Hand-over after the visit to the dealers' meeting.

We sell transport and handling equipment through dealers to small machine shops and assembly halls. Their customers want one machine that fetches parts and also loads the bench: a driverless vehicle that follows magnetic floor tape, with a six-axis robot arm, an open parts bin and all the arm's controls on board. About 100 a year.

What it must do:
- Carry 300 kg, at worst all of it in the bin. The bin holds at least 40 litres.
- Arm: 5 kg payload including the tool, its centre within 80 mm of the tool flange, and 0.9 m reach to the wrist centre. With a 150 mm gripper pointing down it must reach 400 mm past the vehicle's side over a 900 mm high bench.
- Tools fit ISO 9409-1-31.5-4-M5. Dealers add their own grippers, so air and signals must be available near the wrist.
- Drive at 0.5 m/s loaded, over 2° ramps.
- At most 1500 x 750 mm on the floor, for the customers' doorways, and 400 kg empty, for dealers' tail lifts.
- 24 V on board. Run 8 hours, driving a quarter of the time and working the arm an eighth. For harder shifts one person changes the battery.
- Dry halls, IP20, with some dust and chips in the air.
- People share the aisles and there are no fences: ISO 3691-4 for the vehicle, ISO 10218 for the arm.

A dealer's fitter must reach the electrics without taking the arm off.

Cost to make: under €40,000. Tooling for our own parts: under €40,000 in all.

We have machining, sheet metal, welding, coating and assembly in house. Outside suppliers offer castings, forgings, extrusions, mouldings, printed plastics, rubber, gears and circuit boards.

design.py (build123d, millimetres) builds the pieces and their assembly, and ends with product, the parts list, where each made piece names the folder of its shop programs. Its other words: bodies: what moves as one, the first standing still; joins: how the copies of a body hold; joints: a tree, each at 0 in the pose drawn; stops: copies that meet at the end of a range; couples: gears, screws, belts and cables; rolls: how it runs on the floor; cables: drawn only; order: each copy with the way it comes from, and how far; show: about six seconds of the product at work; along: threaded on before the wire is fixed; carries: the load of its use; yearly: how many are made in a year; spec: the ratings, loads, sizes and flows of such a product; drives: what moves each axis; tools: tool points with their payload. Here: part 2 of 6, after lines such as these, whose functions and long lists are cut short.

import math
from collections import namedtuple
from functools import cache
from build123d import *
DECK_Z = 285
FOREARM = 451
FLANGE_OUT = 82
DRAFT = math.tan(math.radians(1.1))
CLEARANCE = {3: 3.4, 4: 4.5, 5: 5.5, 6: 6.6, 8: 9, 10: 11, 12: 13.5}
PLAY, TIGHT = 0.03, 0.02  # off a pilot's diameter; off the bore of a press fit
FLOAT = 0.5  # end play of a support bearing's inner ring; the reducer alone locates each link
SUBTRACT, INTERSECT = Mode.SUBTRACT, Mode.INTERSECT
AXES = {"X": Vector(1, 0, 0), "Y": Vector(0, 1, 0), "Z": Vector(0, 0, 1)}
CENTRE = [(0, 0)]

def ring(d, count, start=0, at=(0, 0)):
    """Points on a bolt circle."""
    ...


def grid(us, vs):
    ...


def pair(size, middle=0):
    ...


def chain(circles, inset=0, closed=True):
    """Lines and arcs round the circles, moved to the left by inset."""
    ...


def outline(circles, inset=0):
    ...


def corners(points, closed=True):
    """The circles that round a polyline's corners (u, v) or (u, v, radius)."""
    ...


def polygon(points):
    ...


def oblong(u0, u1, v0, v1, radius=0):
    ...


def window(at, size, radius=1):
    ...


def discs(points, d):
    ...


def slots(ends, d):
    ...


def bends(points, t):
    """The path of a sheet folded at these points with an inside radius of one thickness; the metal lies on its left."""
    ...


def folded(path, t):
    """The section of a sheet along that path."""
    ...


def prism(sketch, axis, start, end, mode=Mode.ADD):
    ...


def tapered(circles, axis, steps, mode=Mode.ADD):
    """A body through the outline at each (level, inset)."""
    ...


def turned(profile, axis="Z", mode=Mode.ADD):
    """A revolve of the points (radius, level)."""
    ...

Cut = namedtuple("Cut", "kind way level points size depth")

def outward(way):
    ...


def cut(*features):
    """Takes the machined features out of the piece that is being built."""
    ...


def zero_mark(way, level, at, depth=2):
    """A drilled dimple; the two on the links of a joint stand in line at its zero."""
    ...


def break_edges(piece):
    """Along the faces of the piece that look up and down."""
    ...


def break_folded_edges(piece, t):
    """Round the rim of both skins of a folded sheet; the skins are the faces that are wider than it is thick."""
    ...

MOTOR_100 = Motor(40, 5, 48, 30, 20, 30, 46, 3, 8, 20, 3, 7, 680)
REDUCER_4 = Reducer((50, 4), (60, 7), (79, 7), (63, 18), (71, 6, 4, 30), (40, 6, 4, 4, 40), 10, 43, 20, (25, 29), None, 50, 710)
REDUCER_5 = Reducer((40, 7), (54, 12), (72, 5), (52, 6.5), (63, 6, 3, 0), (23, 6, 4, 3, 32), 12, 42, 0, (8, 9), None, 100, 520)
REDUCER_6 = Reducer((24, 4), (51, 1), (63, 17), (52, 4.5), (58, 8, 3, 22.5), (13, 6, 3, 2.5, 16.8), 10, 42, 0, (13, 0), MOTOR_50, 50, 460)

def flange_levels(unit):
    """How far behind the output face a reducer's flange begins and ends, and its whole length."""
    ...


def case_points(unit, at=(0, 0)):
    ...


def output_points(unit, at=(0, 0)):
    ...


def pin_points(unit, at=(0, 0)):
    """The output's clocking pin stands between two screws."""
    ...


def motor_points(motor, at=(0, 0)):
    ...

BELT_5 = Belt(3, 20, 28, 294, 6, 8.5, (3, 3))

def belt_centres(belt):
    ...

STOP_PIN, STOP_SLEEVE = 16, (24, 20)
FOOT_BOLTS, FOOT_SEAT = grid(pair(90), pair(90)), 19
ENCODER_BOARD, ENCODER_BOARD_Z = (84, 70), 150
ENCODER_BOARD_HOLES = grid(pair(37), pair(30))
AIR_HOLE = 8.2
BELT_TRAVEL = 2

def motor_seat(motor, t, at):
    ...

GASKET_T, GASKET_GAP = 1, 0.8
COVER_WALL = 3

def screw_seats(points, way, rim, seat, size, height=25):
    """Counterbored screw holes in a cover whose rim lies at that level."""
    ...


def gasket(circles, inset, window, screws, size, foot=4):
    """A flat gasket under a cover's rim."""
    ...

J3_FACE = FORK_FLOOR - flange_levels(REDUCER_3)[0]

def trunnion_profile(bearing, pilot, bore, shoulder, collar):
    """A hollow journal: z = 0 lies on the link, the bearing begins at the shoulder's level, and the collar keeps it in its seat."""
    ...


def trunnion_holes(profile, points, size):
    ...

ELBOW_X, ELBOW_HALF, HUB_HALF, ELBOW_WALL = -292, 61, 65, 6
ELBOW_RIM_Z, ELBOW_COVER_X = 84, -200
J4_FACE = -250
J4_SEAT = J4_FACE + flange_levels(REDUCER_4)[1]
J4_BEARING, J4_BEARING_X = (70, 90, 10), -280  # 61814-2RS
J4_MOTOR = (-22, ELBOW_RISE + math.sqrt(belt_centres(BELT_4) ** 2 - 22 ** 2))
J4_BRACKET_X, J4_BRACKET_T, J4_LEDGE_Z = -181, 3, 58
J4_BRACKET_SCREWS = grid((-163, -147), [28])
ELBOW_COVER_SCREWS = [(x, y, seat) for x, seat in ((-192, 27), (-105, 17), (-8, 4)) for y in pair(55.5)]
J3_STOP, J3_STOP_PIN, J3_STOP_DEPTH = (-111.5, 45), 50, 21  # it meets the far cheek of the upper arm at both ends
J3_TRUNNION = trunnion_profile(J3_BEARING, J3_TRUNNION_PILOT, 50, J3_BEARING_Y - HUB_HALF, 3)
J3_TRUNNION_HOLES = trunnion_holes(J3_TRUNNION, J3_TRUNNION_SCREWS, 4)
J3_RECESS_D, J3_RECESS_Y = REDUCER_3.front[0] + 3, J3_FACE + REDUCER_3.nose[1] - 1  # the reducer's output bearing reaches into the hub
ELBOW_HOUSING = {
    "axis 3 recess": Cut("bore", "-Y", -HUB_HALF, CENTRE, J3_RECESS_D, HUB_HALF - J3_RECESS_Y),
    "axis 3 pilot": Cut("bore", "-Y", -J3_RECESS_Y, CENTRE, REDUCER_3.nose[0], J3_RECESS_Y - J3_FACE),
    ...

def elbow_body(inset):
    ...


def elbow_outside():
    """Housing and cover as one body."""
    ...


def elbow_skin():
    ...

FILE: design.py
@cache
def elbow_room():
    """The cored inside."""
    with BuildPart() as room:
        add(elbow_body(ELBOW_WALL))
        prism(oblong(J4_SEAT + 12, 100, -100, 106), "Y", -HUB_HALF, HUB_HALF, INTERSECT)
        for y in (-1, 1):
            prism(polygon([(y * 47, 130), (y * 47, ELBOW_RIM_Z - 12), (y * 57, ELBOW_RIM_Z - 22), (y * 70, 62), (y * 70, 130)]), "X", J4_SEAT, 100, SUBTRACT)
        turned([(0, -HUB_HALF), (54, -HUB_HALF), (52, 5 - J3_RECESS_Y, 4), (38, 12 - J3_FACE, 4), (0, 12 - J3_FACE)], "Y", SUBTRACT)
        prism(discs(CENTRE, 88), "Y", HUB_HALF - 14, HUB_HALF, SUBTRACT)
        prism(discs([J3_STOP], 2 * STOP_PIN), "Y", ELBOW_HALF - J3_STOP_DEPTH - 10, HUB_HALF, SUBTRACT)
        prism(oblong(-179, -136, 14, 70, 5), "Z", J4_LEDGE_Z - 9, J4_LEDGE_Z + 2.5, SUBTRACT)
    return room.part


@cache
def make_elbow_housing():
    with BuildPart() as housing:
        add(elbow_skin())
        add(elbow_room(), mode=SUBTRACT)
        cut(*ELBOW_HOUSING.values())
    return housing.part


@cache
def make_elbow_cover():
    with BuildPart() as room:
        add(elbow_body(COVER_WALL))
        prism(discs([p[:2] for p in ELBOW_COVER_SCREWS], 13), "Z", 0, 130, SUBTRACT)
    with BuildPart() as cover:
        add(elbow_outside())
        prism(oblong(ELBOW_COVER_X + 0.4, 110, ELBOW_RIM_Z, 130), "Y", -70, 70, INTERSECT)
        add(room.part, mode=SUBTRACT)
        for x, y, seat in ELBOW_COVER_SCREWS:
            prism(slots([((x, y), (x, 1.3 * y))], 8.2), "Z", ELBOW_RIM_Z + seat, 130, SUBTRACT)
            prism(discs([(x, y)], CLEARANCE[4]), "Z", ELBOW_RIM_Z, 130, SUBTRACT)
    return cover.part


@cache
def make_elbow_lid():
    with BuildPart() as lid:
        tapered(corners([(-15, -19, 5), (15, -19, 5), (15, 19, 5), (-15, 19, 5)]), "Z", [(0, 0), (6, 0), (8, 2)])
        prism(discs([(5, 0)], 9.5), "Z", -3, 0)
        cut(*screw_seats(grid([-7], pair(12)), "+Z", 0, 4, 3))
    return lid.part


@cache
def make_j3_trunnion():
    with BuildPart() as trunnion:
        turned(J3_TRUNNION)
        cut(*J3_TRUNNION_HOLES.values())
    return trunnion.part


# the bracket's section in (x, z); its foot slides across to tension the belt
J4_BRACKET_PATH = bends([(J4_BRACKET_X, 110), (J4_BRACKET_X, J4_LEDGE_Z), (-138, J4_LEDGE_Z)], J4_BRACKET_T)
J4_BRACKET_SIZE = (-44, 14, 42, 66)  # near edge, the foot's two edges, the lower edge beside the foot
J4_BRACKET = {"motor screws": Cut("thread", "-X", J4_BRACKET_X, motor_points(MOTOR_100, J4_MOTOR), 3, J4_BRACKET_T)}
J4_BRACKET_SLOTS = [((x, y - BELT_TRAVEL), (x, y + BELT_TRAVEL)) for x, y in J4_BRACKET_SCREWS]


@cache
def make_j4_bracket():
    near, foot, far, low = J4_BRACKET_SIZE
    with BuildPart() as bracket:
        prism(folded(J4_BRACKET_PATH, J4_BRACKET_T), "Y", near, far)
        prism(oblong(near, foot, J4_LEDGE_Z, low), "X", J4_BRACKET_X, -130, SUBTRACT)
        prism(discs([J4_MOTOR], MOTOR_100.pilot + 0.3), "X", J4_BRACKET_X, J4_BRACKET_X + J4_BRACKET_T, SUBTRACT)
        prism(slots(J4_BRACKET_SLOTS, CLEARANCE[4]), "Z", J4_LEDGE_Z, J4_LEDGE_Z + J4_BRACKET_T, SUBTRACT)
        cut(*J4_BRACKET.values())
    return bracket.part


# the hollow shaft of axis 4; z = 0 is the reducer's output face
FOREARM_BACK = 158
J4_SHAFT_L = J4_FACE + FOREARM - FOREARM_BACK
J4_SHOULDER = J4_FACE - J4_BEARING_X + J4_BEARING[2] + FLOAT
J4_SPIGOT, J4_JOURNAL_D = 54, J4_BEARING[0] - PLAY
J4_SHAFT = [(11, 2), (13, 2), (13, 0), (REDUCER_4.nose[0] / 2, 0), (REDUCER_4.nose[0] / 2, -2.5), (REDUCER_4.nose[0] / 2 + 0.5, -3), (28.5, -3), (29, -2.5), (29, 22), (J4_JOURNAL_D / 2 - 1, 28),
            (J4_JOURNAL_D / 2, 29), (J4_JOURNAL_D / 2, J4_SHOULDER), (37.5, J4_SHOULDER), (37.5, J4_SHAFT_L), ((J4_SPIGOT - PLAY) / 2, J4_SHAFT_L), ((J4_SPIGOT - PLAY) / 2, J4_SHAFT_L + 2),
            (J4_SPIGOT / 2 - 0.5, J4_SHAFT_L + 2.5), (12, J4_SHAFT_L + 2.5), (11, J4_SHAFT_L + 1.5)]
J4_SHAFT_HOLES = {
    "screw holes": Cut("drill", "-Z", 0, output_points(REDUCER_4), CLEARANCE[4], J4_SHAFT_L + 2.5),
    "pin hole": Cut("dowel", "-Z", 0, pin_points(REDUCER_4), 4, 8),
    "forearm pin": Cut("dowel", "+Z", J4_SHAFT_L + 2.5, pin_points(REDUCER_4), 4, 8),
}
# the sleeve turns with the forearm and keeps the harness off the fast input shaft; its collar lies between reducer and shaft
J4_SLEEVE = [(7.75, -68), (9.25, -68), (9.25, -9), (9.95, -8), (9.95, 0), (12.8, 0), (12.8, 1.9), (7.75, 1.9)]


@cache
def make_j4_sleeve():
    with BuildPart() as sleeve:
        turned(J4_SLEEVE)
    return sleeve.part


@cache
def make_j4_shaft():
    with BuildPart() as shaft:
        turned(J4_SHAFT)
        cut(*J4_SHAFT_HOLES.values())
    return shaft.part


# ---------------------------------------------------------------- arm: forearm (origin: the wrist centre)
FOREARM_SIDE = [(0, 0, 51), (200, -36, 22), (200, 36, 22)]
FOREARM_IN, FOREARM_OUT, FOREARM_FLOOR, FOREARM_COVER_OUT, ROOT_X = 34, 58, 45, 69, 80
FOREARM_COVER_SCREWS = [*grid([-34], pair(24)), *grid([66], pair(44)), *grid([147], pair(46.5))]
J5_FACE = FOREARM_FLOOR - flange_levels(REDUCER_5)[0]
J5_MOTOR = (math.sqrt(belt_centres(BELT_5) ** 2 - 16 ** 2), -16)
J5_PLATE_SCREWS = grid([69], (-30, 12))
J5_BEARING, J5_BEARING_Y = (50, 65, 7), 37  # 61810-2RS
PAD_X, PAD_HALF, PAD_Z = (93, 156), 27, 58
PAD_SCREWS = grid((99, 150), pair(21))
ROOT_BORE = 50
FOREARM_CUTS = {
    "shaft pilot": Cut("bore", "+X", FOREARM_BACK, CENTRE, J4_SPIGOT, 3),
    "cable bore": Cut("bore", "+X", FOREARM_BACK - 3, CENTRE, 24, 11),
    "axis 4 screws": Cut("drill", "+X", FOREARM_BACK - 3, output_points(REDUCER_4), CLEARANCE[4], 11),
    "axis 4 pin": Cut("dowel", "+X", FOREARM_BACK - 3, [(y, -z) for y, z in pin_points(REDUCER_4)], 4, 8),
    "axis 4 zero mark": zero_mark("-Z", -57, (FOREARM_BACK - 7, 0), 3),
    "axis 5 zero mark": zero_mark("+Z", FOREARM_SIDE[0][2], (0, -FOREARM_IN - 5)),
    "root bore": Cut("spot", "-X", ROOT_X, CENTRE, ROOT_BORE, 7),
    "axis 4 screw seats": Cut("spot", "-X", FOREARM_BACK - 14, output_points(REDUCER_4), 8, 3.5),
    "axis 5 flange seat": Cut("bore", "-Y", -FOREARM_FLOOR - 2, CENTRE, REDUCER_5.flange[0] + 1.5, 2),
    "axis 5 pilot": Cut("bore", "-Y", -FOREARM_FLOOR, CENTRE, REDUCER_5.front[0], FOREARM_FLOOR - FOREARM_IN),
    "axis 5 screws": Cut("thread", "-Y", -FOREARM_FLOOR, case_points(REDUCER_5), 3, FOREARM_FLOOR - FOREARM_IN),
    "motor plate seat": Cut("pocket", "-Y", -FOREARM_FLOOR - 2, CENTRE, (59, 100, -38.5, 20.5, 4.5), 2),
    "motor plate screws": Cut("thread", "-Y", -FOREARM_FLOOR, J5_PLATE_SCREWS, 4, FOREARM_FLOOR - FOREARM_IN),
    "near cover screws": Cut("tap", "-Y", -FOREARM_OUT, FOREARM_COVER_SCREWS, 3, 7),
    "axis 5 bearing seat": Cut("bore", "+Y", FOREARM_FLOOR + 2, CENTRE, J5_BEARING[1] - TIGHT, FOREARM_FLOOR + 2 - J5_BEARING_Y),
    "axis 5 bearing shoulder": Cut("bore", "+Y", J5_BEARING_Y, CENTRE, 61, J5_BEARING_Y - FOREARM_IN),
    "far cover screws": Cut("tap", "+Y", FOREARM_OUT, FOREARM_COVER_SCREWS, 3, 7),
    "connector window": Cut("pocket", "+Z", PAD_Z, CENTRE, (101, 146, -15, 15, 5.5), 12),
    "connector plate screws": Cut("tap", "+Z", PAD_Z, PAD_SCREWS, 3, 6),
}


@cache
def forearm_skin():
    with BuildPart() as fork_gap:
        wide = FOREARM_IN + 70 * DRAFT
        prism(polygon([(FOREARM_IN, 0), (wide, 70), (-wide, 70), (-FOREARM_IN, 0), (-wide, -70), (wide, -70)]), "X", -60, 110)
        root = [(ROOT_X + 40 * DRAFT, 40, 20), (ROOT_X + 22, 70), (-60, 70)]
        prism(polygon([(ROOT_X, 0), *root, *[(x, -z, *r) for x, z, *r in root[::-1]]]), "Y", -40, 40, INTERSECT)
    with BuildPart() as skin:
        tapered(FOREARM_SIDE, "Y", [(-FOREARM_OUT, 5), (16 - FOREARM_OUT, 0), (FOREARM_OUT - 16, 0), (FOREARM_OUT, 5)])
        prism(oblong(-60, FOREARM_BACK, -70, 70), "Y", -FOREARM_OUT, FOREARM_OUT, INTERSECT)
        add(fork_gap.part, mode=SUBTRACT)
        tapered(corners([(PAD_X[0], -PAD_HALF, 5), (PAD_X[1], -PAD_HALF, 5), (PAD_X[1], PAD_HALF, 5), (PAD_X[0], PAD_HALF, 5)]), "Z", [(50, -0.3), (PAD_Z, 0)])
    return skin.part


@cache
def forearm_room():
    """The cored inside: the motor's bay and the pockets under both covers."""
    floor = FOREARM_FLOOR + 2
    with BuildPart() as room:
        prism(outline(FOREARM_SIDE, 13.5), "Y", -FOREARM_OUT, FOREARM_OUT)
        prism(oblong(-60, 140, -70, 70, 1), "Y", -FOREARM_OUT, FOREARM_OUT, INTERSECT)
        prism(oblong(-60, 150, -70, 70), "Y", -floor, floor, SUBTRACT)
        prism(oblong(ROOT_X + 7, 135, -39, 38, 3), "Y", -floor, floor)
        prism(polygon([(ROOT_X + 7, -38, 4), (97, -47, 4), (FOREARM_BACK - 14, -47, 4), (FOREARM_BACK - 14, 47, 4), (97, 47, 4), (ROOT_X + 7, 38, 4)]), "Y", -37, 37)
    return room.part


@cache
def make_forearm():
    with BuildPart() as forearm:
        add(forearm_skin())
        add(forearm_room(), mode=SUBTRACT)
        cut(*FOREARM_CUTS.values())
    return forearm.part


@cache
def make_forearm_cover():
    rim = -FOREARM_OUT - GASKET_GAP
    with BuildPart() as room:
        tapered(FOREARM_SIDE, "Y", [(rim + 1, 9.5), (rim - 1, 9.5), (2.2 - FOREARM_COVER_OUT, 16)])
        prism(oblong(-60, FOREARM_BACK - COVER_WALL, -70, 70), "Y", -FOREARM_COVER_OUT, 0, INTERSECT)
        prism(discs(FOREARM_COVER_SCREWS, 9), "Y", rim + 2, -FOREARM_COVER_OUT, SUBTRACT)
    with BuildPart() as cover:
        tapered(FOREARM_SIDE, "Y", [(rim, 5.2), (rim - 1.5, 5.2), (-FOREARM_COVER_OUT, 14.5)])
        fillet(cover.faces().sort_by(Axis.Y)[0].edges(), 5)
        prism(oblong(-60, FOREARM_BACK, -70, 70), "Y", -FOREARM_COVER_OUT, 0, INTERSECT)
        add(room.part, mode=SUBTRACT)
        cut(*screw_seats(FOREARM_COVER_SCREWS, "-Y", rim, 2, 3))
    return cover.part


@cache
def make_forearm_gasket():
    return gasket(FOREARM_SIDE, 5.2, (-60, FOREARM_BACK, -70, 70), FOREARM_COVER_SCREWS, 3)


J5_PLATE_T = 5
J5_PLATE = motor_seat(MOTOR_100, J5_PLATE_T, J5_MOTOR)


@cache
def make_j5_motor_plate():
    with BuildPart() as plate:
        prism(polygon([(61, -37, 4), (131, -37, 3), (131, 5, 3), (90, 5, 5), (78, 19, 4), (61, 19, 4)]), "Z", 0, J5_PLATE_T)
        prism(slots([((x - 1.5, z), (x + 1.5, z)) for x, z in J5_PLATE_SCREWS], CLEARANCE[4]), "Z", 0, J5_PLATE_T, SUBTRACT)
        cut(*J5_PLATE.values())
    return plate.part


# the plug shuts the hole through which the screws of axis 4 are driven
ROOT_PLUG = [(0, 0), (ROOT_BORE / 2 - 0.5, 0), (ROOT_BORE / 2 + 0.04, -0.6), (ROOT_BORE / 2 + 0.04, -5.5), (ROOT_BORE / 2 - 0.5, -6.5), (0, -6.5)]


@cache
def make_root_plug():
    with BuildPart() as plug:
        turned(ROOT_PLUG)
    return plug.part


CONNECTOR_PLATE_T = 4
USER_SOCKET, AIR_PORT = (113, 0), (139, 0)


@cache
def make_connector_plate():
    with BuildPart() as plate:
        prism(oblong(*PAD_X, -PAD_HALF, PAD_HALF, 5), "Z", 0, CONNECTOR_PLATE_T)
        prism(discs(PAD_SCREWS, CLEARANCE[3] + 0.6), "Z", 0, CONNECTOR_PLATE_T, SUBTRACT)
        prism(discs([USER_SOCKET], 12.5), "Z", 0, CONNECTOR_PLATE_T, SUBTRACT)
        prism(discs([AIR_PORT], AIR_HOLE), "Z", 0, CONNECTOR_PLATE_T, SUBTRACT)
    return plate.part


# ---------------------------------------------------------------- arm: wrist (origin: the wrist centre)
WRIST_R, WRIST_HALF, NOSE_R = 46, 32, 33
BAY_Y, BAY_R = (-21.5, 24), 42  # the last motor's bay: its sides, and its end about axis 5
TOOL_FLANGE_T, TOOL_FLANGE_WEB = 9, 2
J6_FACE = TOOL_FLANGE_T - FLANGE_OUT
WRIST_X = J6_FACE + flange_levels(REDUCER_6)[1]
J5_TRUNNION_SCREWS, J5_TRUNNION_PILOT = ring(41, 4, 45), 33
J5_TRUNNION = trunnion_profile(J5_BEARING, J5_TRUNNION_PILOT, 26, J5_BEARING_Y - WRIST_HALF, 2)
J5_TRUNNION_HOLES = trunnion_holes(J5_TRUNNION, J5_TRUNNION_SCREWS, 3)
WRIST = {
    "axis 6 pilot": Cut("bore", "-X", WRIST_X, CENTRE, REDUCER_6.rear[0], 14),
    "axis 6 screws": Cut("tap", "-X", WRIST_X, case_points(REDUCER_6), 3, 9),
    "axis 5 pilot": Cut("bore", "-Y", -WRIST_HALF, CENTRE, REDUCER_5.nose[0], WRIST_HALF - J5_FACE),
    "axis 5 pin": Cut("ream", "-Y", -J5_FACE, pin_points(REDUCER_5), 3, J5_FACE + BAY_Y[0]),
    "trunnion pilot": Cut("bore", "+Y", WRIST_HALF, CENTRE, J5_TRUNNION_PILOT, 8),
    "trunnion screws": Cut("thread", "+Y", WRIST_HALF, J5_TRUNNION_SCREWS, 3, 8),
    "axis 5 screws": Cut("sink", "+Y", BAY_Y[0], output_points(REDUCER_5), 4, J5_FACE + BAY_Y[0]),
    "zero mark": zero_mark("+Z", WRIST_R, (0, -10)),
}


@cache
def wrist_skin():
    with BuildPart() as skin:
        turned([(0, -WRIST_HALF), (WRIST_R - 3, -WRIST_HALF), (WRIST_R - 0.6, 3 - WRIST_HALF), (WRIST_R, 0), (WRIST_R - 0.6, WRIST_HALF - 3), (WRIST_R - 3, WRIST_HALF), (0, WRIST_HALF)], "Y")
        turned([(0, WRIST_X), (NOSE_R, WRIST_X), (NOSE_R, -25), (0, -25)], "X")
        prism(oblong(-70, 50, -50, 50), "Y", -WRIST_HALF, WRIST_HALF, INTERSECT)
    return skin.part


@cache
def wrist_room():
    """The cored bay of the last motor."""
    with BuildPart() as room:
        prism(oblong(0, BAY_R + 2, -19, BAY_Y[1], 6), "Z", -17, 17)
        prism(discs(CENTRE, 2 * BAY_R), "Y", *BAY_Y, INTERSECT)
        prism(oblong(*BAY_Y, -22, 22, 6), "X", -44, 33)
    return room.part


@cache
def make_wrist():
    with BuildPart() as wrist:
        add(wrist_skin())
        add(wrist_room(), mode=SUBTRACT)
        cut(*WRIST.values())
    return wrist.part


@cache
def make_j5_trunnion():
    with BuildPart() as trunnion:
        turned(J5_TRUNNION)
        cut(*J5_TRUNNION_HOLES.values())
    return trunnion.part


# the nose ring covers and clamps the last reducer, and holds a second lip seal; z = 0 lies on the reducer's flange
NOSE_SEAL, NOSE_SEAL_Z = (40, 47, 3), 7.5
NOSE_SKIRT, NOSE_SEAT, NOSE_TOP = 0.4 - REDUCER_6.flange[1], 6, 9
NOSE_RING = [(31.6, NOSE_SKIRT), (NOSE_R, NOSE_SKIRT), (NOSE_R, NOSE_SEAT - 0.5), (NOSE_R - 0.5, NOSE_SEAT), (30.5, NOSE_SEAT), (29, NOSE_TOP), (20.5, NOSE_TOP), (20.5, NOSE_SEAL_Z),
             (NOSE_SEAL[1] / 2, NOSE_SEAL_Z), (NOSE_SEAL[1] / 2, 1.8), (NOSE_SEAL[1] / 2 + 0.5, 1.3), (26, 1.3), (26, 0), (31.6, 0)]
NOSE_SEAM = (NOSE_R - 0.4, -6, -5)  # root, from, to
NOSE_RING_HOLES = {"screw holes": Cut("drill", "+Z", NOSE_SEAT, case_points(REDUCER_6), CLEARANCE[3], NOSE_SEAT),
                   "screw seats": Cut("spot", "+Z", NOSE_TOP, case_points(REDUCER_6), 6, NOSE_TOP - NOSE_SEAT),
                   "zero mark": Cut("spot", "+Z", NOSE_TOP, ring(52, 1, 90), 3, 0.8)}  # in line with the flange's pin hole


@cache
def make_nose_ring():
    root, z0, z1 = NOSE_SEAM
    with BuildPart() as nose:
        turned(NOSE_RING)
        turned([(root, z0), (NOSE_R, z0), (NOSE_R, z1), (root, z1)], mode=SUBTRACT)
        cut(*NOSE_RING_HOLES.values())
    return nose.part


# ISO 9409-1-31.5-4-M5: pilot 40, recess 20 and 4 deep over the cap of the screws, pin 5; z = 0 is the reducer's output face
# The tool's threads and its pin hole are blind, so that nothing passes behind the lip seal
TOOL_FLANGE_BACK, TOOL_RECESS, FLANGE_CAP_T = 0.5 - REDUCER_6.nose[1], (20, 4), 1.3
TOOL_FLANGE = [(0, 0), (REDUCER_6.nose[0] / 2, 0), (REDUCER_6.nose[0] / 2, TOOL_FLANGE_BACK + 0.3), (REDUCER_6.nose[0] / 2 + 0.3, TOOL_FLANGE_BACK), (19.2, TOOL_FLANGE_BACK),
               (20, TOOL_FLANGE_BACK + 0.8), (20, TOOL_FLANGE_T - 0.5), (19.5, TOOL_FLANGE_T), (TOOL_RECESS[0] / 2 + 0.5, TOOL_FLANGE_T), (TOOL_RECESS[0] / 2, TOOL_FLANGE_T - 0.5),
               (TOOL_RECESS[0] / 2, TOOL_FLANGE_WEB), (0, TOOL_FLANGE_WEB)]
TOOL_FLANGE_HOLES = {
    "tool threads": Cut("tap", "+Z", TOOL_FLANGE_T, ring(31.5, 4, 45), 5, 8),
    "tool pin": Cut("dowel", "+Z", TOOL_FLANGE_T, ring(31.5, 1, 90), 5, 7),
    "screw holes": Cut("drill", "+Z", TOOL_FLANGE_WEB, output_points(REDUCER_6), CLEARANCE[3], TOOL_FLANGE_WEB),
    "reducer pin": Cut("ream", "+Z", TOOL_FLANGE_WEB, pin_points(REDUCER_6), REDUCER_6.output[3], TOOL_FLANGE_WEB),
}


@cache
def make_tool_flange():
    with BuildPart() as flange:
        turned(TOOL_FLANGE)
        cut(*TOOL_FLANGE_HOLES.values())
    return flange.part


# ---------------------------------------------------------------- vehicle: plan and frame
HALF_LENGTH, HALF_WIDTH, END_R, END_ANGLE, CORNER_R = 650, 325, 800, 20, 70
SKIRT_Z, BODY_TOP, SKIN_T, DECK_T = 20, 220, 2, 10
SEAM_X = 526
_apex = HALF_LENGTH - END_R + END_R / math.cos(math.radians(END_ANGLE))
_corner = _apex - HALF_WIDTH * math.tan(math.radians(END_ANGLE))
END_POINTS = [(_corner, -HALF_WIDTH, CORNER_R), (_apex, 0, END_R), (_corner, HALF_WIDTH, CORNER_R)]
PLAN = corners([*END_POINTS, *[(-x, -y, r) for x, y, r in END_POINTS]])
END_PATH = corners([(SEAM_X, -HALF_WIDTH), *END_POINTS, (SEAM_X, HALF_WIDTH)], closed=False)

# the frame: a floor plate under a ladder of 40 x 40 x 3 tube; the deck's posts are welded while screwed to a jig plate
FLOOR_Z, FLOOR_T = SKIRT_Z + SKIN_T, 10
FLOOR_TOP = FLOOR_Z + FLOOR_T
TUBE, TUBE_WALL, TUBE_R = 40, 3, 5
RAIL_Y, RAIL_HALF, RAIL_TOP = 195, 590, BODY_TOP - SKIN_T
CROSS_X = (-520, -90, 90, 520)
POSTS = grid((-385, -140, 110, 385), pair(RAIL_Y))
PAD_T, ARM_PAD = 20, 240
SHORT_POST = DECK_Z - DECK_T - PAD_T - RAIL_TOP
BRIDGE_T = 12
CASTOR_H = RAIL_TOP - TUBE - SHORT_POST - BRIDGE_T
CASTOR_X, CASTOR_Y, CASTOR_D, CASTOR_TRAIL = 500, 200, 100, 38
CASTORS = grid(pair(CASTOR_X), pair(CASTOR_Y))
CASTOR_BOLTS, CASTOR_SEAT, CASTOR_WELL = grid(pair(42), pair(35)), (55, 51), 186  # half the seat; the hole in the floor
DECK_SCREWS, HATCH_BOLTS = grid((-450, -110, 380), pair(RAIL_Y)), grid((-400, -185), pair(RAIL_Y))  # what a post hides from one scanner, another sees
HOOD_SCREWS, LID_SCREWS = grid((-542, -490, 20, 440, 542), pair(RAIL_Y)), grid((-345, -235), pair(RAIL_Y))
RIVET_NUTS, RIVET_NUT = [*HOOD_SCREWS, *LID_SCREWS], (7, 11)
TAB, TAB_XS, TAB_SCREW_Y = (30, 98, 5), (-420, -140, 140, 420), 240  # each side panel hangs under the hood's top on four tabs, and comes off for service
TAB_SCREWS = grid(TAB_XS, pair(TAB_SCREW_Y))

# Each drive wheel shares a rocker with the front castor. The pivots lie under the bin, so that its load hardly lifts the tail,
# and the two wheels carry 30 % of the empty vehicle and 36 % of the loaded one
WHEEL_D, WHEEL_W, WHEEL_Y = 200, 50, 250
AXLE, PIVOT = (0, WHEEL_D / 2), (-300, 75)
SWING_Y, SWING_T, LUG_T, LUG_GAP = 220, 25, 20, 0.5
SWING_MID = SWING_Y + SWING_T / 2
LUG_YS = pair((SWING_T + LUG_T) / 2 + LUG_GAP, SWING_MID)
LUG_SCREWS = pair(18)
BUFFER, BUFFER_XS, BUFFER_GAP = (25, 10, 8), pair(68, PIVOT[0]), 2.4  # diameter, height, stud

# where the electrical units stand on the floor plate
INVERTER, INVERTER_AT = (140, 300, 110), (-332, 0)
SERVO_DRIVE, SERVO_DRIVE_AT = (140, 90, 38), (205, -268)
CONTACTOR, CONTACTOR_AT = (70, 60, 60), (340, -268)
TAG_READER, TAG_READER_AT = (80, 80, 30), (402, 0)
TAG_FREE, TAG_FREE_FRONT = 25, 2  # the floor's steel keeps so far out of the reader's field; in front it carries the battery's tray
SOUNDER, SOUNDER_AT = (60, 60, 45), (-455, 55)
BATTERY, BATTERY_X, BATTERY_Y = (210, 370, 110), 248, 125  # it slides out of its dock through a door in the far skirt
DOCK = (90, 50, 60)
DOCK_AT = (BATTERY_X, BATTERY_Y - (BATTERY[1] + DOCK[1]) / 2)
STRAP_SCREW_X = BATTERY[0] / 2 + 18
PANEL_X, PANEL_SCREWS, PANEL_LIFT, PANEL_T = -185, grid(pair(58), pair(158)), 10, 4
IO_BOARD, IO_BOARD_AT, IO_BOARD_HOLES, PILLAR_H = (110, 50), (-445, -48), grid(pair(50), pair(20)), 10  # the board lies across the vehicle
SUPPLY_PORT, BUS_PORT, SOUNDER_PORT, *LAMP_PORTS = grid((-22, 0, 27, -39, 39), [-19])
TAPE_X, TAPE_SCREW_X = 596, 31
SKIRT_SCREWS = grid((-480, -300, -120, 120, 300, 480), [312])
REST_SCREWS = grid((-505, -420, -335), [-308])
FRAME_EARTH = (-416, 125)
EAR = 7  # from a unit's side to its screws


def moved(points, at):
    return [(u + at[0], v + at[1]) for u, v in points]


def ear_points(size, axis):
    """Where a boxed unit is screwed down: two ears at the ends of that axis, with two holes each if they are wide."""
    along, wide = size[:2] if axis == "X" else size[1::-1]
    points = grid(pair(along / 2 + EAR), pair(wide / 2 - 12) if wide > 70 else [0])
    return points if axis == "X" else [p[::-1] for p in points]


FLOOR_UNITS = [point for size, axis, at in ((INVERTER, "Y", INVERTER_AT), (SERVO_DRIVE, "X", SERVO_DRIVE_AT), (CONTACTOR, "X", CONTACTOR_AT), (DOCK, "X", DOCK_AT),
                                            (TAG_READER, "Y", TAG_READER_AT), (SOUNDER, "Y", SOUNDER_AT)) for point in moved(ear_points(size, axis), at)]
FLOOR = {
    "unit screws": Cut("thread", "+Z", FLOOR_TOP, FLOOR_UNITS, 4, FLOOR_T),
    "board pillars": Cut("thread", "+Z", FLOOR_TOP, moved([p[::-1] for p in IO_BOARD_HOLES], IO_BOARD_AT), 3, FLOOR_T),
    "electrical plate screws": Cut("thread", "+Z", FLOOR_TOP, moved(PANEL_SCREWS, (PANEL_X, 0)), 5, FLOOR_T),
    "tape bracket screws": Cut("thread", "+Z", FLOOR_TOP, [(end * x, 0) for end in (-1, 1) for x in pair(TAPE_SCREW_X, TAPE_X)], 5, FLOOR_T),
    "battery screws": Cut("thread", "+Z", FLOOR_TOP, grid(pair(STRAP_SCREW_X, BATTERY_X), [BATTERY_Y]), 6, FLOOR_T),
    "earth screw": Cut("thread", "+Z", FLOOR_TOP, [FRAME_EARTH], 5, FLOOR_T),
    "buffers": Cut("thread", "+Z", FLOOR_TOP, grid(BUFFER_XS, pair(SWING_MID)), 6, FLOOR_T),
    "panel rest screws": Cut("thread", "+Z", FLOOR_TOP, REST_SCREWS, 5, FLOOR_T),
    "skirt screws": Cut("thread", "-Z", FLOOR_Z, [(x, side * y) for side in (-1, 1) for x, y in SKIRT_SCREWS], 5, FLOOR_T),
    "lug screws": Cut("sink", "-Z", FLOOR_Z, [(PIVOT[0] + x, side * y) for side in (-1, 1) for y in LUG_YS for x in LUG_SCREWS], 8, FLOOR_T),
}


def tag_window():
    """It leaves a narrow seat under each of the tag reader's screws."""
    half, (screw, _) = TAG_READER[0] / 2, ear_points(TAG_READER, "Y")[-1]
    free, inner, outer = half + TAG_FREE, *pair(EAR, screw)
    side = [(free, free), (outer, free), (outer, half), (inner, half), (inner, free), (-inner, free), (-inner, half), (-half - TAG_FREE_FRONT, half)]
    return polygon([(*corner, 6) for corner in moved([*side, *[(x, -y) for x, y in side[::-1]]], TAG_READER_AT)])


@cache
def make_floor_plate():
    with BuildPart() as floor:
        prism(outline(PLAN, SKIN_T), "Z", FLOOR_Z, FLOOR_TOP)
        for side in (-1, 1):
            prism(oblong(-SEAM_X, SEAM_X, *pair(10, side * (HALF_WIDTH + 5)), 2), "Z", FLOOR_Z, FLOOR_TOP, SUBTRACT)
            prism(oblong(-88, 88, *pair(WHEEL_W + 4, side * (WHEEL_Y + WHEEL_W)), 4), "Z", FLOOR_Z, FLOOR_TOP, SUBTRACT)  # open, so that the wheel comes off sideways
            prism(oblong(*pair(18, side * TAPE_X), -92, 92, 6), "Z", FLOOR_Z, FLOOR_TOP, SUBTRACT)
        prism(discs(CASTORS, CASTOR_WELL), "Z", FLOOR_Z, FLOOR_TOP, SUBTRACT)
        prism(tag_window(), "Z", FLOOR_Z, FLOOR_TOP, SUBTRACT)
        break_edges(floor)
        cut(*FLOOR.values())
    return floor.part


RAIL = {"rivet nuts": Cut("drill", "+Z", TUBE / 2, [(x, 0) for x, _ in RIVET_NUTS[::2]], RIVET_NUT[0], TUBE_WALL)}
VENT = {"vent": Cut("drill", "+Y", TUBE / 2, CENTRE, 4, TUBE_WALL)}


@cache
def make_tube(length, axis="Z"):
    half = TUBE / 2
    with BuildPart() as tube:
        prism(oblong(-half, half, -half, half, TUBE_R), axis, -length / 2, length / 2)
        prism(outline(corners([(u, v, TUBE_R) for u, v in ((-half, -half), (half, -half), (half, half), (-half, half))]), TUBE_WALL), axis, -length / 2, length / 2, SUBTRACT)
        cut(*(RAIL if axis == "X" else VENT).values())
    return tube.part


RAIL_L, CROSS_L, POST_L = 2 * RAIL_HALF, 2 * RAIL_Y - TUBE, RAIL_TOP - TUBE - FLOOR_TOP


def make_frame_rail():
    return make_tube(RAIL_L, "X")


def make_cross_tube():
    return make_tube(CROSS_L)


def make_frame_post():
    return make_tube(POST_L)


def make_short_post():
    return make_tube(SHORT_POST)

BRIDGE = {"castor screws": Cut("thread", "-Z", 0, [p for y in pair(CASTOR_Y) for p in moved(CASTOR_BOLTS, (0, y))], 8, BRIDGE_T)}


@cache
def make_castor_bridge():
    with BuildPart() as bridge:
        prism(oblong(*pair(CASTOR_SEAT[0]), *pair(CASTOR_Y + CASTOR_SEAT[1]), 8), "Z", 0, BRIDGE_T)
        cut(*BRIDGE.values())
    return bridge.part


SHOE = {"castor screws": Cut("thread", "-Z", 0, CASTOR_BOLTS, 8, BRIDGE_T)}


@cache
def make_castor_shoe():
    """The front castor's seat on the swing arm."""
    with BuildPart() as shoe:
        prism(oblong(*pair(CASTOR_SEAT[0]), *pair(CASTOR_SEAT[1]), 8), "Z", 0, BRIDGE_T)
        cut(*SHOE.values())
    return shoe.part


ARM_PAD_CUTS = {"foot bolts": Cut("thread", "+Z", PAD_T, FOOT_BOLTS, 12, PAD_T)}


@cache
def make_arm_pad():
    with BuildPart() as pad:
        prism(oblong(*pair(ARM_PAD / 2), *pair(ARM_PAD / 2), 12), "Z", 0, PAD_T)
        cut(*ARM_PAD_CUTS.values())
    return pad.part


DECK_POST_D, DECK_POST_H = 30, DECK_Z - DECK_T - RAIL_TOP
DECK_POST = [(0, 0), (DECK_POST_D / 2 - 1, 0), (DECK_POST_D / 2, 1), (DECK_POST_D / 2, DECK_POST_H - 1), (DECK_POST_D / 2 - 1, DECK_POST_H), (0, DECK_POST_H)]
DECK_POST_THREAD, HATCH_POST_THREAD = (Cut("tap", "+Z", DECK_POST_H, CENTRE, size, depth) for size, depth in ((8, 18), (5, 13)))


def tapped_post(thread):
    with BuildPart() as post:
        turned(DECK_POST)
        cut(thread)
    return post.part


@cache
def make_deck_post():
    return tapped_post(DECK_POST_THREAD)


@cache
def make_hatch_post():
    return tapped_post(HATCH_POST_THREAD)


# ---------------------------------------------------------------- vehicle: skirts, hood and trim
LOW_SEAM, HIGH_SEAM, STEP_X, STEP_R, SEAM_GAP = 63.5, 155, (-160, 9), 40, 1
TRIM_W, TRIM_T = 14, 1
SONAR_Z, SONARS, SONAR_HOLE = 88, (-318, -152, 0, 152, 318), 18.4  # along the end, from its middle
LAMP_Z, LAMP_H, LAMP_ANGLES = 168, 6, (21, 89)  # the slot stays within the corner's bend, a degree short at each end
WINDOW, WINDOW_Z = (32, 20), 196
CHARGER_AT, RELEASE_AT, BUTTON_HOLE = (76, 125), (-76, 125), 22.3  # the charging socket, and the key switch that frees the wheels
SCANNER_X, SCANNER, SCANNER_Z = 604, 56, 170
SCANNER_HOLES = grid([625], pair(42))
# Two more scanners stand in the gap under the deck's hatch, facing forward. Each sees the flank that those on the ends are blind to
SIDE_SCANNERS, SIDE_WINDOW, SIDE_SCREWS = grid([246], pair(120)), (SCANNER + 2, SCANNER + 18), grid(pair(15), pair(46))
SIDE_BRACKET_SCREWS = [point for at in SIDE_SCANNERS for point in moved(SIDE_SCREWS, at)]
# the inverter and the devices on the rail come out upward through this window, its lid, and the hatch under the bin
SERVICE_WINDOW, LID_LAP, LID_EAR = (-409, -137, -168, 168), 8, 24
CABINET_CABLES, CABINET_CABLE_HOLE = (452, 90), 80
START_AT, STOP_AT, STOP_D = (-472, 151), (-472, 101), 50
ISOLATOR_AT, ISOLATOR_WINDOW, ISOLATOR_SCREWS, ISOLATOR_DEPTH = (-375, 121), (74, 72), grid(pair(48), pair(20)), 25
SCREEN_AT, SCREEN_WINDOW, SCREEN_DEPTH = (-238, 128), (137, 113), 14


def on_end(along, z):
    """The place on the outside of the +x end, that far along it from its middle."""
    path = Wire(chain(END_PATH, 0, False))
    share = 0.5 + along / path.length
    heading = path.tangent_at(share)
    return Plane(path.position_at(share) + Vector(0, 0, z), heading, heading.cross(AXES["Z"])).location


def lamp_sector(side, r0, r1, z0, z1, short=0, mode=Mode.ADD):
    """A band round one corner of the +x end."""
    x, y, _ = END_PATH[2 + side]
    plane = Plane((x, y, 0), Vector(1, 0, 0).rotate(Axis.Z, LAMP_ANGLES[0] + short if side > 0 else short - LAMP_ANGLES[1]), (0, 0, 1))
    section = Plane(plane.origin, plane.x_dir, -plane.y_dir) * oblong(r0, r1, z0, z1)
    revolve(section, Axis(plane.origin, (0, 0, 1)), LAMP_ANGLES[1] - LAMP_ANGLES[0] - 2 * short, mode=mode)


END_SHEETS = {  # lower edge, upper edge, round holes (along, z, diameter), whether it carries the lamps and the scanner's window
    "nose shell": (LOW_SEAM + SEAM_GAP / 2, BODY_TOP, [(s, SONAR_Z, SONAR_HOLE) for s in SONARS], True),
    "tail shell": (HIGH_SEAM + SEAM_GAP / 2, BODY_TOP, [], True),
    "nose skirt": (SKIRT_Z, LOW_SEAM - SEAM_GAP / 2, [(0, 38, 8)], False),
    "tail skirt": (SKIRT_Z, HIGH_SEAM - SEAM_GAP / 2, [*[(s, SONAR_Z, SONAR_HOLE) for s in SONARS], (*CHARGER_AT, BUTTON_HOLE), (*RELEASE_AT, BUTTON_HOLE), (0, 38, 8)], False),
}


@cache
def end_sheet(name):
    low, high, holes, lamps = END_SHEETS[name]
    with BuildPart() as sheet:
        prism(folded(END_PATH, SKIN_T), "Z", low, high)
        if lamps:
            for side in (-1, 1):
                lamp_sector(side, CORNER_R - 5, CORNER_R + 5, *pair(LAMP_H / 2 + 0.1, LAMP_Z), mode=SUBTRACT)
            prism(oblong(*pair(WINDOW[0] / 2), *pair(WINDOW[1] / 2, WINDOW_Z), 1), "X", HALF_LENGTH - 6, HALF_LENGTH + 1, SUBTRACT)
        break_folded_edges(sheet, SKIN_T)
        for along, z, d in holes:
            with Locations(on_end(along, z)):
                Cylinder(d / 2, 12, mode=SUBTRACT)
    return sheet.part


def make_nose_shell():
    return end_sheet("nose shell")


def make_tail_shell():
    return end_sheet("tail shell")


def make_nose_skirt():
    return end_sheet("nose skirt")


def make_tail_skirt():
    return end_sheet("tail skirt")


def step_line(rise=0):
    """The joint between panel and skirt along a side."""
    return [(-SEAM_X, LOW_SEAM + rise), (STEP_X[0], LOW_SEAM + rise, STEP_R), (STEP_X[1], HIGH_SEAM + rise, STEP_R), (SEAM_X, HIGH_SEAM + rise)]


SKIRT_PATH = bends([(-HALF_WIDTH, HIGH_SEAM), (-HALF_WIDTH, SKIRT_Z), (22 - HALF_WIDTH, SKIRT_Z)], SKIN_T)


def side_skirt(*openings):
    with BuildPart() as skirt:
        prism(folded(SKIRT_PATH, SKIN_T), "X", 0.5 - SEAM_X, SEAM_X - 0.5)
        for opening in (polygon([*step_line(-SEAM_GAP / 2), (SEAM_X, BODY_TOP), (-SEAM_X, BODY_TOP)]), *openings):
            prism(opening, "Y", -HALF_WIDTH, 0, SUBTRACT)
        break_folded_edges(skirt, SKIN_T)
        prism(discs([(x, -y) for x, y in SKIRT_SCREWS], CLEARANCE[5] + 0.5), "Z", SKIRT_Z, FLOOR_Z, SUBTRACT)
    return skirt.part


@cache
def make_near_skirt():
    return side_skirt()


# the battery's door lies flush in the far skirt, under the trim
DOORWAY, DOOR_POST, DOOR_POST_H = pair(126, BATTERY_X), 25, HIGH_SEAM - TRIM_W / 2 - FLOOR_TOP
DOOR_POST_XS, BATTERY_DOOR_ZS = pair(119.5, BATTERY_X), (20, 95)
BATTERY_DOOR_SCREWS = moved(grid(DOOR_POST_XS, BATTERY_DOOR_ZS), (0, FLOOR_TOP))
DOOR_POST_THREADS = Cut("tap", "+Y", DOOR_POST / 2, grid([0], BATTERY_DOOR_ZS), 5, 12)
DOOR_PAD, DOOR_PADS_AT = (30, 80, 15), grid(pair(82, BATTERY_X), [FLOOR_TOP + BATTERY[2] / 2])  # the battery squeezes them by 2


@cache
def make_far_skirt():
    with BuildPart() as skirt:
        add(mirror(side_skirt(oblong(*DOORWAY, FLOOR_TOP, BODY_TOP)), Plane.XZ, mode=Mode.PRIVATE))
    return skirt.part


@cache
def make_battery_door():
    with BuildPart() as door:
        prism(oblong(DOORWAY[0] + 0.5, DOORWAY[1] - 0.5, FLOOR_TOP + 0.5, FLOOR_TOP + DOOR_POST_H - 0.5, 1), "Z", 0, SKIN_T)
        break_edges(door)
        prism(discs(BATTERY_DOOR_SCREWS, CLEARANCE[5] + 0.5), "Z", 0, SKIN_T, SUBTRACT)
    return door.part


@cache
def make_door_post():
    with BuildPart() as post:
        prism(oblong(*pair(DOOR_POST / 2), *pair(DOOR_POST / 2)), "Z", 0, DOOR_POST_H)
        cut(DOOR_POST_THREADS)
    return post.part


# an angle on the floor backs the control panel's lower edge under the stop button; its corner lies on the x axis
REST_SECTION, REST_XS = (25, 40, 4), (-520, -320)
REST_Y = SKIN_T - HALF_WIDTH
PANEL_REST = {"screw holes": Cut("drill", "+Z", REST_SECTION[2], moved(REST_SCREWS, (0, -REST_Y)), CLEARANCE[5] + 1, REST_SECTION[2])}


def angle_bar(foot, height, t):
    return polygon([(0, 0), (foot, 0), (foot, t), (t, t), (t, height), (0, height)])


@cache
def make_panel_rest():
    with BuildPart() as rest:
        prism(angle_bar(*REST_SECTION), "X", *REST_XS)
        cut(*PANEL_REST.values())
    return rest.part


def side_panel(*openings):
    with BuildPart() as panel:
        prism(polygon([*step_line(SEAM_GAP / 2), (SEAM_X, BODY_TOP), (-SEAM_X, BODY_TOP)]), "Z", 0, SKIN_T)
        prism(oblong(*pair(SEAM_X - SEAM_GAP / 2), 0, 2 * BODY_TOP), "Z", 0, SKIN_T, INTERSECT)
        for opening in openings:
            prism(opening, "Z", 0, SKIN_T, SUBTRACT)
        break_edges(panel)
    return panel.part


@cache
def make_far_panel():
    return side_panel()


PANEL_TAB = {"screw": Cut("thread", "+Z", TAB[2], [(0, HALF_WIDTH - SKIN_T - TAB_SCREW_Y)], 5, TAB[2])}


@cache
def make_panel_tab():
    with BuildPart() as tab:
        prism(polygon([(-TAB[0] / 2, 0), (TAB[0] / 2, 0), (TAB[0] / 2, TAB[1], 6), (-TAB[0] / 2, TAB[1], 6)]), "Z", 0, TAB[2])
        cut(*PANEL_TAB.values())
    return tab.part


@cache
def make_control_panel():
    with BuildPart() as panel:
        add(side_panel(discs([STOP_AT], STOP_D), window(ISOLATOR_AT, ISOLATOR_WINDOW), window(SCREEN_AT, SCREEN_WINDOW)))
        for opening in (discs([START_AT], BUTTON_HOLE), discs(moved(ISOLATOR_SCREWS, ISOLATOR_AT), CLEARANCE[3] + 0.4)):
            prism(opening, "Z", 0, SKIN_T, SUBTRACT)
    return panel.part


@cache
def make_hood_top():
    with BuildPart() as top:
        prism(oblong(*pair(SEAM_X - SEAM_GAP / 2), *pair(HALF_WIDTH - SKIN_T)), "Z", 0, SKIN_T)
        for opening in (discs([*DECK_SCREWS, *HATCH_BOLTS], DECK_POST_D + 12), discs([*HOOD_SCREWS[2:-2], *LID_SCREWS, *TAB_SCREWS], CLEARANCE[5] + 1),
                        window((0, 0), (ARM_PAD + 12,) * 2, 12), oblong(*SERVICE_WINDOW, 8), *[window(at, SIDE_WINDOW) for at in SIDE_SCANNERS],
                        discs(SIDE_BRACKET_SCREWS, CLINCH_HOLE), discs([CABINET_CABLES], CABINET_CABLE_HOLE)):
            prism(opening, "Z", 0, SKIN_T, SUBTRACT)
    return top.part


@cache
def make_hood_lid():
    x0, x1, y0, y1 = SERVICE_WINDOW
    with BuildPart() as lid:
        prism(oblong(x0 - LID_LAP, x1 + LID_LAP, y0 - LID_LAP, y1 + LID_LAP, 8), "Z", 0, SKIN_T)
        prism(slots(zip(LID_SCREWS[::2], LID_SCREWS[1::2]), LID_EAR), "Z", 0, SKIN_T)
        prism(discs(LID_SCREWS, CLEARANCE[5] + 0.5), "Z", 0, SKIN_T, SUBTRACT)
    return lid.part


@cache
def make_hood_end():
    """With its shell, scanner and lamps it slides out from under the deck."""
    with BuildPart() as end:
        prism(outline(PLAN, SKIN_T), "Z", 0, SKIN_T)
        prism(oblong(SEAM_X, HALF_LENGTH, *pair(HALF_WIDTH)), "Z", 0, SKIN_T, INTERSECT)
        for opening in (discs(HOOD_SCREWS[-2:], CLEARANCE[5] + 1), window((SCANNER_X, 0), (SCANNER + 1,) * 2), discs(SCANNER_HOLES, 4)):
            prism(opening, "Z", 0, SKIN_T, SUBTRACT)
    return end.part


# the trim is stuck to the shells and the side panels, and laps their open joint with the skirts
TRIM_PATH = [(x, y, r + TRIM_T) for x, y, r in END_PATH]


@cache
def make_end_trim():
    with BuildPart() as trim:
        prism(folded(TRIM_PATH, TRIM_T), "Z", *pair(TRIM_W / 2))
    return trim.part


@cache
def make_side_trim():
    with BuildPart() as trim:
        prism(folded(corners(step_line(-TRIM_W / 2), closed=False), TRIM_W), "Z", 0, TRIM_T)
    return trim.part


BUMPER_Z, BUMPER_OUT, BUMPER_END, BUMPER_EDGE = (24, 50), 30, 556, 6
SWITCH_STRIP, SWITCH_STRIP_X = (3, 18), 572  # the tape switch behind the foam runs round both corners


def end_band(start):
    """The plan of the tape switch, from that far along the vehicle."""
    with BuildSketch() as band:
        add(outline(PLAN, -SWITCH_STRIP[0]))
        add(outline(PLAN), mode=SUBTRACT)
        add(oblong(start, 700, *pair(HALF_WIDTH)), mode=INTERSECT)
    return band.sketch


@cache
def make_bumper():
    reach, tip = END_R + BUMPER_OUT, 25
    x = HALF_LENGTH - END_R + math.sqrt((reach - tip) ** 2 - (HALF_WIDTH - tip) ** 2) + 0.05
    with BuildPart() as bumper:
        prism(outline([(500, -HALF_WIDTH + tip, tip), (x, tip - HALF_WIDTH, tip), (HALF_LENGTH - END_R, 0, reach), (x, HALF_WIDTH - tip, tip), (500, HALF_WIDTH - tip, tip)]), "Z", *BUMPER_Z)
        fillet([e for f in bumper.faces().filter_by(Axis.Z) for e in f.edges()], BUMPER_EDGE)
        prism(oblong(BUMPER_END + 8, 700, -330, 330), "Z", *BUMPER_Z, INTERSECT)
        prism(outline(PLAN), "Z", *BUMPER_Z, SUBTRACT)
        prism(end_band(SWITCH_STRIP_X - 1), "Z", BUMPER_Z[0], BUMPER_Z[0] + SWITCH_STRIP[1], SUBTRACT)
    return bumper.part


# the recesses of the controls; for the stop cup z = 0 is the panel's inner face and z points outward
STOP_CUP = [(BUTTON_HOLE / 2, -22), (STOP_D / 2 + 1.5, -22), (STOP_D / 2 + 2, -21.5), (STOP_D / 2 + 2, 0), (STOP_D / 2, 0), (STOP_D / 2, -20), (BUTTON_HOLE / 2, -20)]


@cache
def make_stop_cup():
    with BuildPart() as cup:
        turned(STOP_CUP)
    return cup.part


def hat(inner, height, foot, t):
    """The path of a top-hat section that stands on v = 0; inner and height are its clear width and height."""
    half = inner / 2
    return bends([(-half - foot, 0), (-half, 0), (-half, height), (half, height), (half, 0), (half + foot, 0)], t)


ISOLATOR_PATH = hat(ISOLATOR_WINDOW[0], ISOLATOR_DEPTH, 20, SKIN_T)
CLINCH_HOLE = 4.2


@cache
def make_isolator_bracket():
    with BuildPart() as bracket:
        prism(folded(ISOLATOR_PATH, SKIN_T), "Y", *pair(ISOLATOR_WINDOW[1] / 2 + 4))
        prism(discs(CENTRE, BUTTON_HOLE), "Z", ISOLATOR_DEPTH, ISOLATOR_DEPTH + SKIN_T, SUBTRACT)
        prism(discs(ISOLATOR_SCREWS, CLINCH_HOLE), "Z", 0, SKIN_T, SUBTRACT)
    return bracket.part


# folded trays: outside size, height, thickness, and the sides that have a wall
Tray = namedtuple("Tray", "size height t walls")
CORNER_GAP = 0.2


def tray_wall(tray, way):
    """Half the tray across that wall, the reach of its bend along it, and the reach of the wall itself."""
    depth, width = tray.size if way[1] == "X" else tray.size[::-1]
    ends = [sign + ("Y" if way[1] == "X" else "X") in tray.walls for sign in "-+"]
    reach = lambda short: (short * ends[0] - width / 2, width / 2 - short * ends[1])
    return depth / 2, reach(2 * tray.t), reach(tray.t + CORNER_GAP)


def fold_tray(tray):
    t = tray.t
    prism(oblong(*tray_wall(tray, "+Y")[1], *tray_wall(tray, "+X")[1]), "Z", 0, t)
    for way in tray.walls:
        half, bend, wall = tray_wall(tray, way)
        out, along = sum(outward(way)), "Y" if way[1] == "X" else "X"
        points = [(out * (half - 3 * t), 0), (out * half, 0), (out * half, tray.height)][::round(out)]
        prism(folded(bends(points, t), t), along, *bend)
        prism(oblong(*sorted((out * half, out * (half - t))), 2.5 * t, tray.height), along, *wall)


THIN_T = 1.5
SCREEN_TRAY = Tray(tuple(size + 2 * THIN_T for size in SCREEN_WINDOW), SCREEN_DEPTH + THIN_T, THIN_T, ("-X", "+X", "-Y", "+Y"))
SCREEN_CUTOUT = (119, 93)  # a 4.3 inch panel


@cache
def make_screen_tray():
    with BuildPart() as tray:
        fold_tray(SCREEN_TRAY)
        prism(window((0, 0), SCREEN_CUTOUT), "Z", 0, THIN_T, SUBTRACT)
    return tray.part


SCANNER_PATH, SCANNER_SCREWS = hat(SCANNER + 8, RAIL_TOP - SCANNER_Z, 20, SKIN_T), grid([0], pair(18))
TAPE_SENSOR = (24, 170, 25)
TAPE_PATH, TAPE_SENSOR_SCREWS = hat(38, TAPE_SENSOR[2] - FLOOR_T, 20, SKIN_T), grid([0], pair(45))
SIDE_PATH = hat(SCANNER + 8, BODY_TOP + SKIN_T - SCANNER_Z, 20, SKIN_T)  # its feet lie on the hood, so that it lifts out through the hatch
SCANNER_SEAT = discs([p[::-1] for p in SCANNER_SCREWS], CLEARANCE[3] + 0.4)
HATS = {  # path, width, holes in the top, holes in the feet
    "scanner bracket": (SCANNER_PATH, 50, SCANNER_SEAT, None),
    "side bracket": (SIDE_PATH, 50, SCANNER_SEAT, discs([p[::-1] for p in SIDE_SCREWS], CLEARANCE[3] + 0.4)),
    "tape bracket": (TAPE_PATH, 120, discs(TAPE_SENSOR_SCREWS, CLEARANCE[4]), discs(grid(pair(TAPE_SCREW_X), [0]), CLEARANCE[5] + 0.5)),
}


@cache
def hat_bracket(name):
    path, width, *holes = HATS[name]
    with BuildPart() as bracket:
        prism(folded(path, SKIN_T), "Y", *pair(width / 2))
        for sketch in filter(None, holes):
            prism(sketch, "Z", 0, 200, SUBTRACT)
    return bracket.part


def make_scanner_bracket():
    return hat_bracket("scanner bracket")


def make_side_bracket():
    return hat_bracket("side bracket")


def make_tape_bracket():
    return hat_bracket("tape bracket")


# the battery runs in a channel and under a hoop
BATTERY_TRAY = Tray((BATTERY[0] + 2 * SKIN_T + 1, BATTERY[1] - 14), 20, SKIN_T, ("-X", "+X"))
STRAP_W = 30
STRAP_PATH = hat(BATTERY_TRAY.size[0] + 1, SKIN_T + BATTERY[2] + 1, 26, SKIN_T)
BATTERY_STRAP = {"screw holes": Cut("drill", "+Z", SKIN_T, grid(pair(STRAP_SCREW_X), [0]), 7.5, SKIN_T)}


@cache
def make_battery_strap():
    with BuildPart() as strap:
        prism(folded(STRAP_PATH, SKIN_T), "Y", *pair(STRAP_W / 2))
        cut(*BATTERY_STRAP.values())
    return strap.part


@cache
def make_battery_tray():
    with BuildPart() as tray:
        fold_tray(BATTERY_TRAY)
    return tray.part


DIN_SCREWS = grid([0], pair(155))
ELECTRICAL_PLATE = {"rail screws": Cut("thread", "+Z", PANEL_T, DIN_SCREWS, 4, PANEL_T)}


@cache
def make_electrical_plate():
    with BuildPart() as plate:
        prism(oblong(-68, 68, -168, 168, 6), "Z", 0, PANEL_T)
        prism(discs(PANEL_SCREWS, CLEARANCE[5]), "Z", 0, PANEL_T, SUBTRACT)
        cut(*ELECTRICAL_PLATE.values())
    return plate.part


BOARD_T, BOARD_CORNER = 1.6, 3


def board(size, holes):
    with BuildPart() as card:
        prism(window((0, 0), size, BOARD_CORNER), "Z", 0, BOARD_T)
        prism(discs(holes, 3.2), "Z", 0, BOARD_T, SUBTRACT)
    return card.part


@cache
def make_io_board():
    return board(IO_BOARD, IO_BOARD_HOLES)


@cache
def make_encoder_board():
    return board(ENCODER_BOARD, ENCODER_BOARD_HOLES)


# ---------------------------------------------------------------- vehicle: drive unit
GEARBOX_PILOT, GEARBOX_SCREWS, GEARBOX_SHAFT, GEARBOX_L = 60, ring(70, 4, 45), 20, 95
PIN_D, BUSH_D = 20, 26
BUSH_BORE = PIN_D + 2 * TIGHT  # ISO 4379: E6 as bought, so that the pin keeps its play when the press fit closes the bore
SWING_FOOT, SWING_WAIST, HORN_Z, HORN_H = FLOOR_TOP + BUFFER[1] + BUFFER_GAP, 104, CASTOR_H + BRIDGE_T, 35
HORN_END = -CASTOR_X - CASTOR_SEAT[0]
SWING_OUTLINE = [(*AXLE, AXLE[1] - SWING_FOOT), *corners([(0, 160), (-150, SWING_WAIST, 80), (-350, SWING_WAIST, 40), (-405, HORN_Z + HORN_H, 40), (HORN_END, HORN_Z + HORN_H, 10), (HORN_END, HORN_Z),
                                                         (-435, HORN_Z, 15), (-392, SWING_FOOT, 10), (0, SWING_FOOT)], closed=False)[1:-1]]
SWING_ARM = {
    "gearbox pilot": Cut("bore", "+Z", SWING_T, [AXLE], GEARBOX_PILOT, SWING_T),
    "bush seat": Cut("bore", "+Z", SWING_T, [PIVOT], BUSH_D, SWING_T),
    "gearbox screws": Cut("drill", "+Z", SWING_T, moved(GEARBOX_SCREWS, AXLE), CLEARANCE[6], SWING_T),
}


@cache
def make_swing_arm():
    with BuildPart() as arm:
        prism(outline(SWING_OUTLINE), "Z", 0, SWING_T)
        cut(*SWING_ARM.values())
    return arm.part


LUG_SIZE, LUG_EYE = (60, 62), PIVOT[1] - FLOOR_TOP
PIVOT_LUG = {
    "pin bore": Cut("ream", "+Z", LUG_T, [(0, LUG_EYE)], PIN_D, LUG_T),
    "floor screws": Cut("tap", "-Y", 0, grid(LUG_SCREWS, [LUG_T / 2]), 8, 17),
    "set screw": Cut("thread", "+Y", LUG_SIZE[1], [(0, LUG_T / 2)], 6, LUG_SIZE[1] - LUG_EYE),
}
LUG_OUTLINE = corners([(-LUG_SIZE[0] / 2, 0), (LUG_SIZE[0] / 2, 0), (LUG_SIZE[0] / 2, LUG_SIZE[1], 10), (-LUG_SIZE[0] / 2, LUG_SIZE[1], 10)])


@cache
def make_pivot_lug():
    with BuildPart() as lug:
        prism(outline(LUG_OUTLINE), "Z", 0, LUG_T)
        cut(*PIVOT_LUG.values())
    return lug.part


PIN_L, _pin = SWING_T + 2 * (LUG_T + LUG_GAP), PIN_D / 2 - 0.02
PIVOT_PIN = [(0, -3), (12.5, -3), (13, -2.5), (13, 0), (_pin, 0), (_pin, PIN_L - 1), (_pin - 1, PIN_L), (0, PIN_L)]

# spindle, hub and cap: z = 0 is the swing arm's outer face
WHEEL_BEARING, WHEEL_BEARING_Z, CIRCLIP = (45, 75, 16), (17, 33), (42.5, 1.75)  # 6009-2RS, DIN 471
HUB_D, HUB_Z, CAP_SCREWS = 160, WHEEL_Y - SWING_Y - SWING_T, ring(90, 6)
SPINDLE_FLANGE = 6
_journal, _seat, _end = (WHEEL_BEARING[0] - PLAY) / 2, WHEEL_BEARING[1] / 2 - TIGHT / 2, WHEEL_BEARING_Z[1] + WHEEL_BEARING[2]
_face = HUB_Z + WHEEL_W
SPINDLE = [(17, -3), (GEARBOX_PILOT / 2 - 0.5, -3), ((GEARBOX_PILOT - PLAY) / 2, -2.5), ((GEARBOX_PILOT - PLAY) / 2, 0), (43, 0), (43, SPINDLE_FLANGE - 0.5),
           (42.5, SPINDLE_FLANGE), (26, SPINDLE_FLANGE), (26, WHEEL_BEARING_Z[0]), (_journal, WHEEL_BEARING_Z[0]), (_journal, _face - 1.2), (_journal - 0.7, _face - 0.5), (17, _face - 0.5)]
SPINDLE_GROOVE = (CIRCLIP[0] / 2, _end, _end + CIRCLIP[1] + 0.1)
SPINDLE_HOLES = {"gearbox screws": Cut("drill", "-Z", 0, GEARBOX_SCREWS, CLEARANCE[6], SPINDLE_FLANGE)}
# the rim is knurled for the tyre's steel band
WHEEL_HUB = [(48, HUB_Z), (HUB_D / 2 - 1, HUB_Z), (HUB_D / 2, HUB_Z + 1), (HUB_D / 2, _face - 2), (HUB_D / 2 - 1, _face), (_seat + 0.5, _face), (_seat, _face - 0.5),
             (_seat, WHEEL_BEARING_Z[0]), (34.5, WHEEL_BEARING_Z[0]), (34.5, SPINDLE_FLANGE + 7), (48, SPINDLE_FLANGE + 7)]
BEARING_SPACER = [(34.5, 0), (37.1, 0), (37.4, 0.3), (37.4, _face - _end - 0.3), (37.1, _face - _end), (34.5, _face - _end)]
WHEEL_HUB_HOLES = {"cap screws": Cut("tap", "+Z", _face, CAP_SCREWS, 6, 16)}
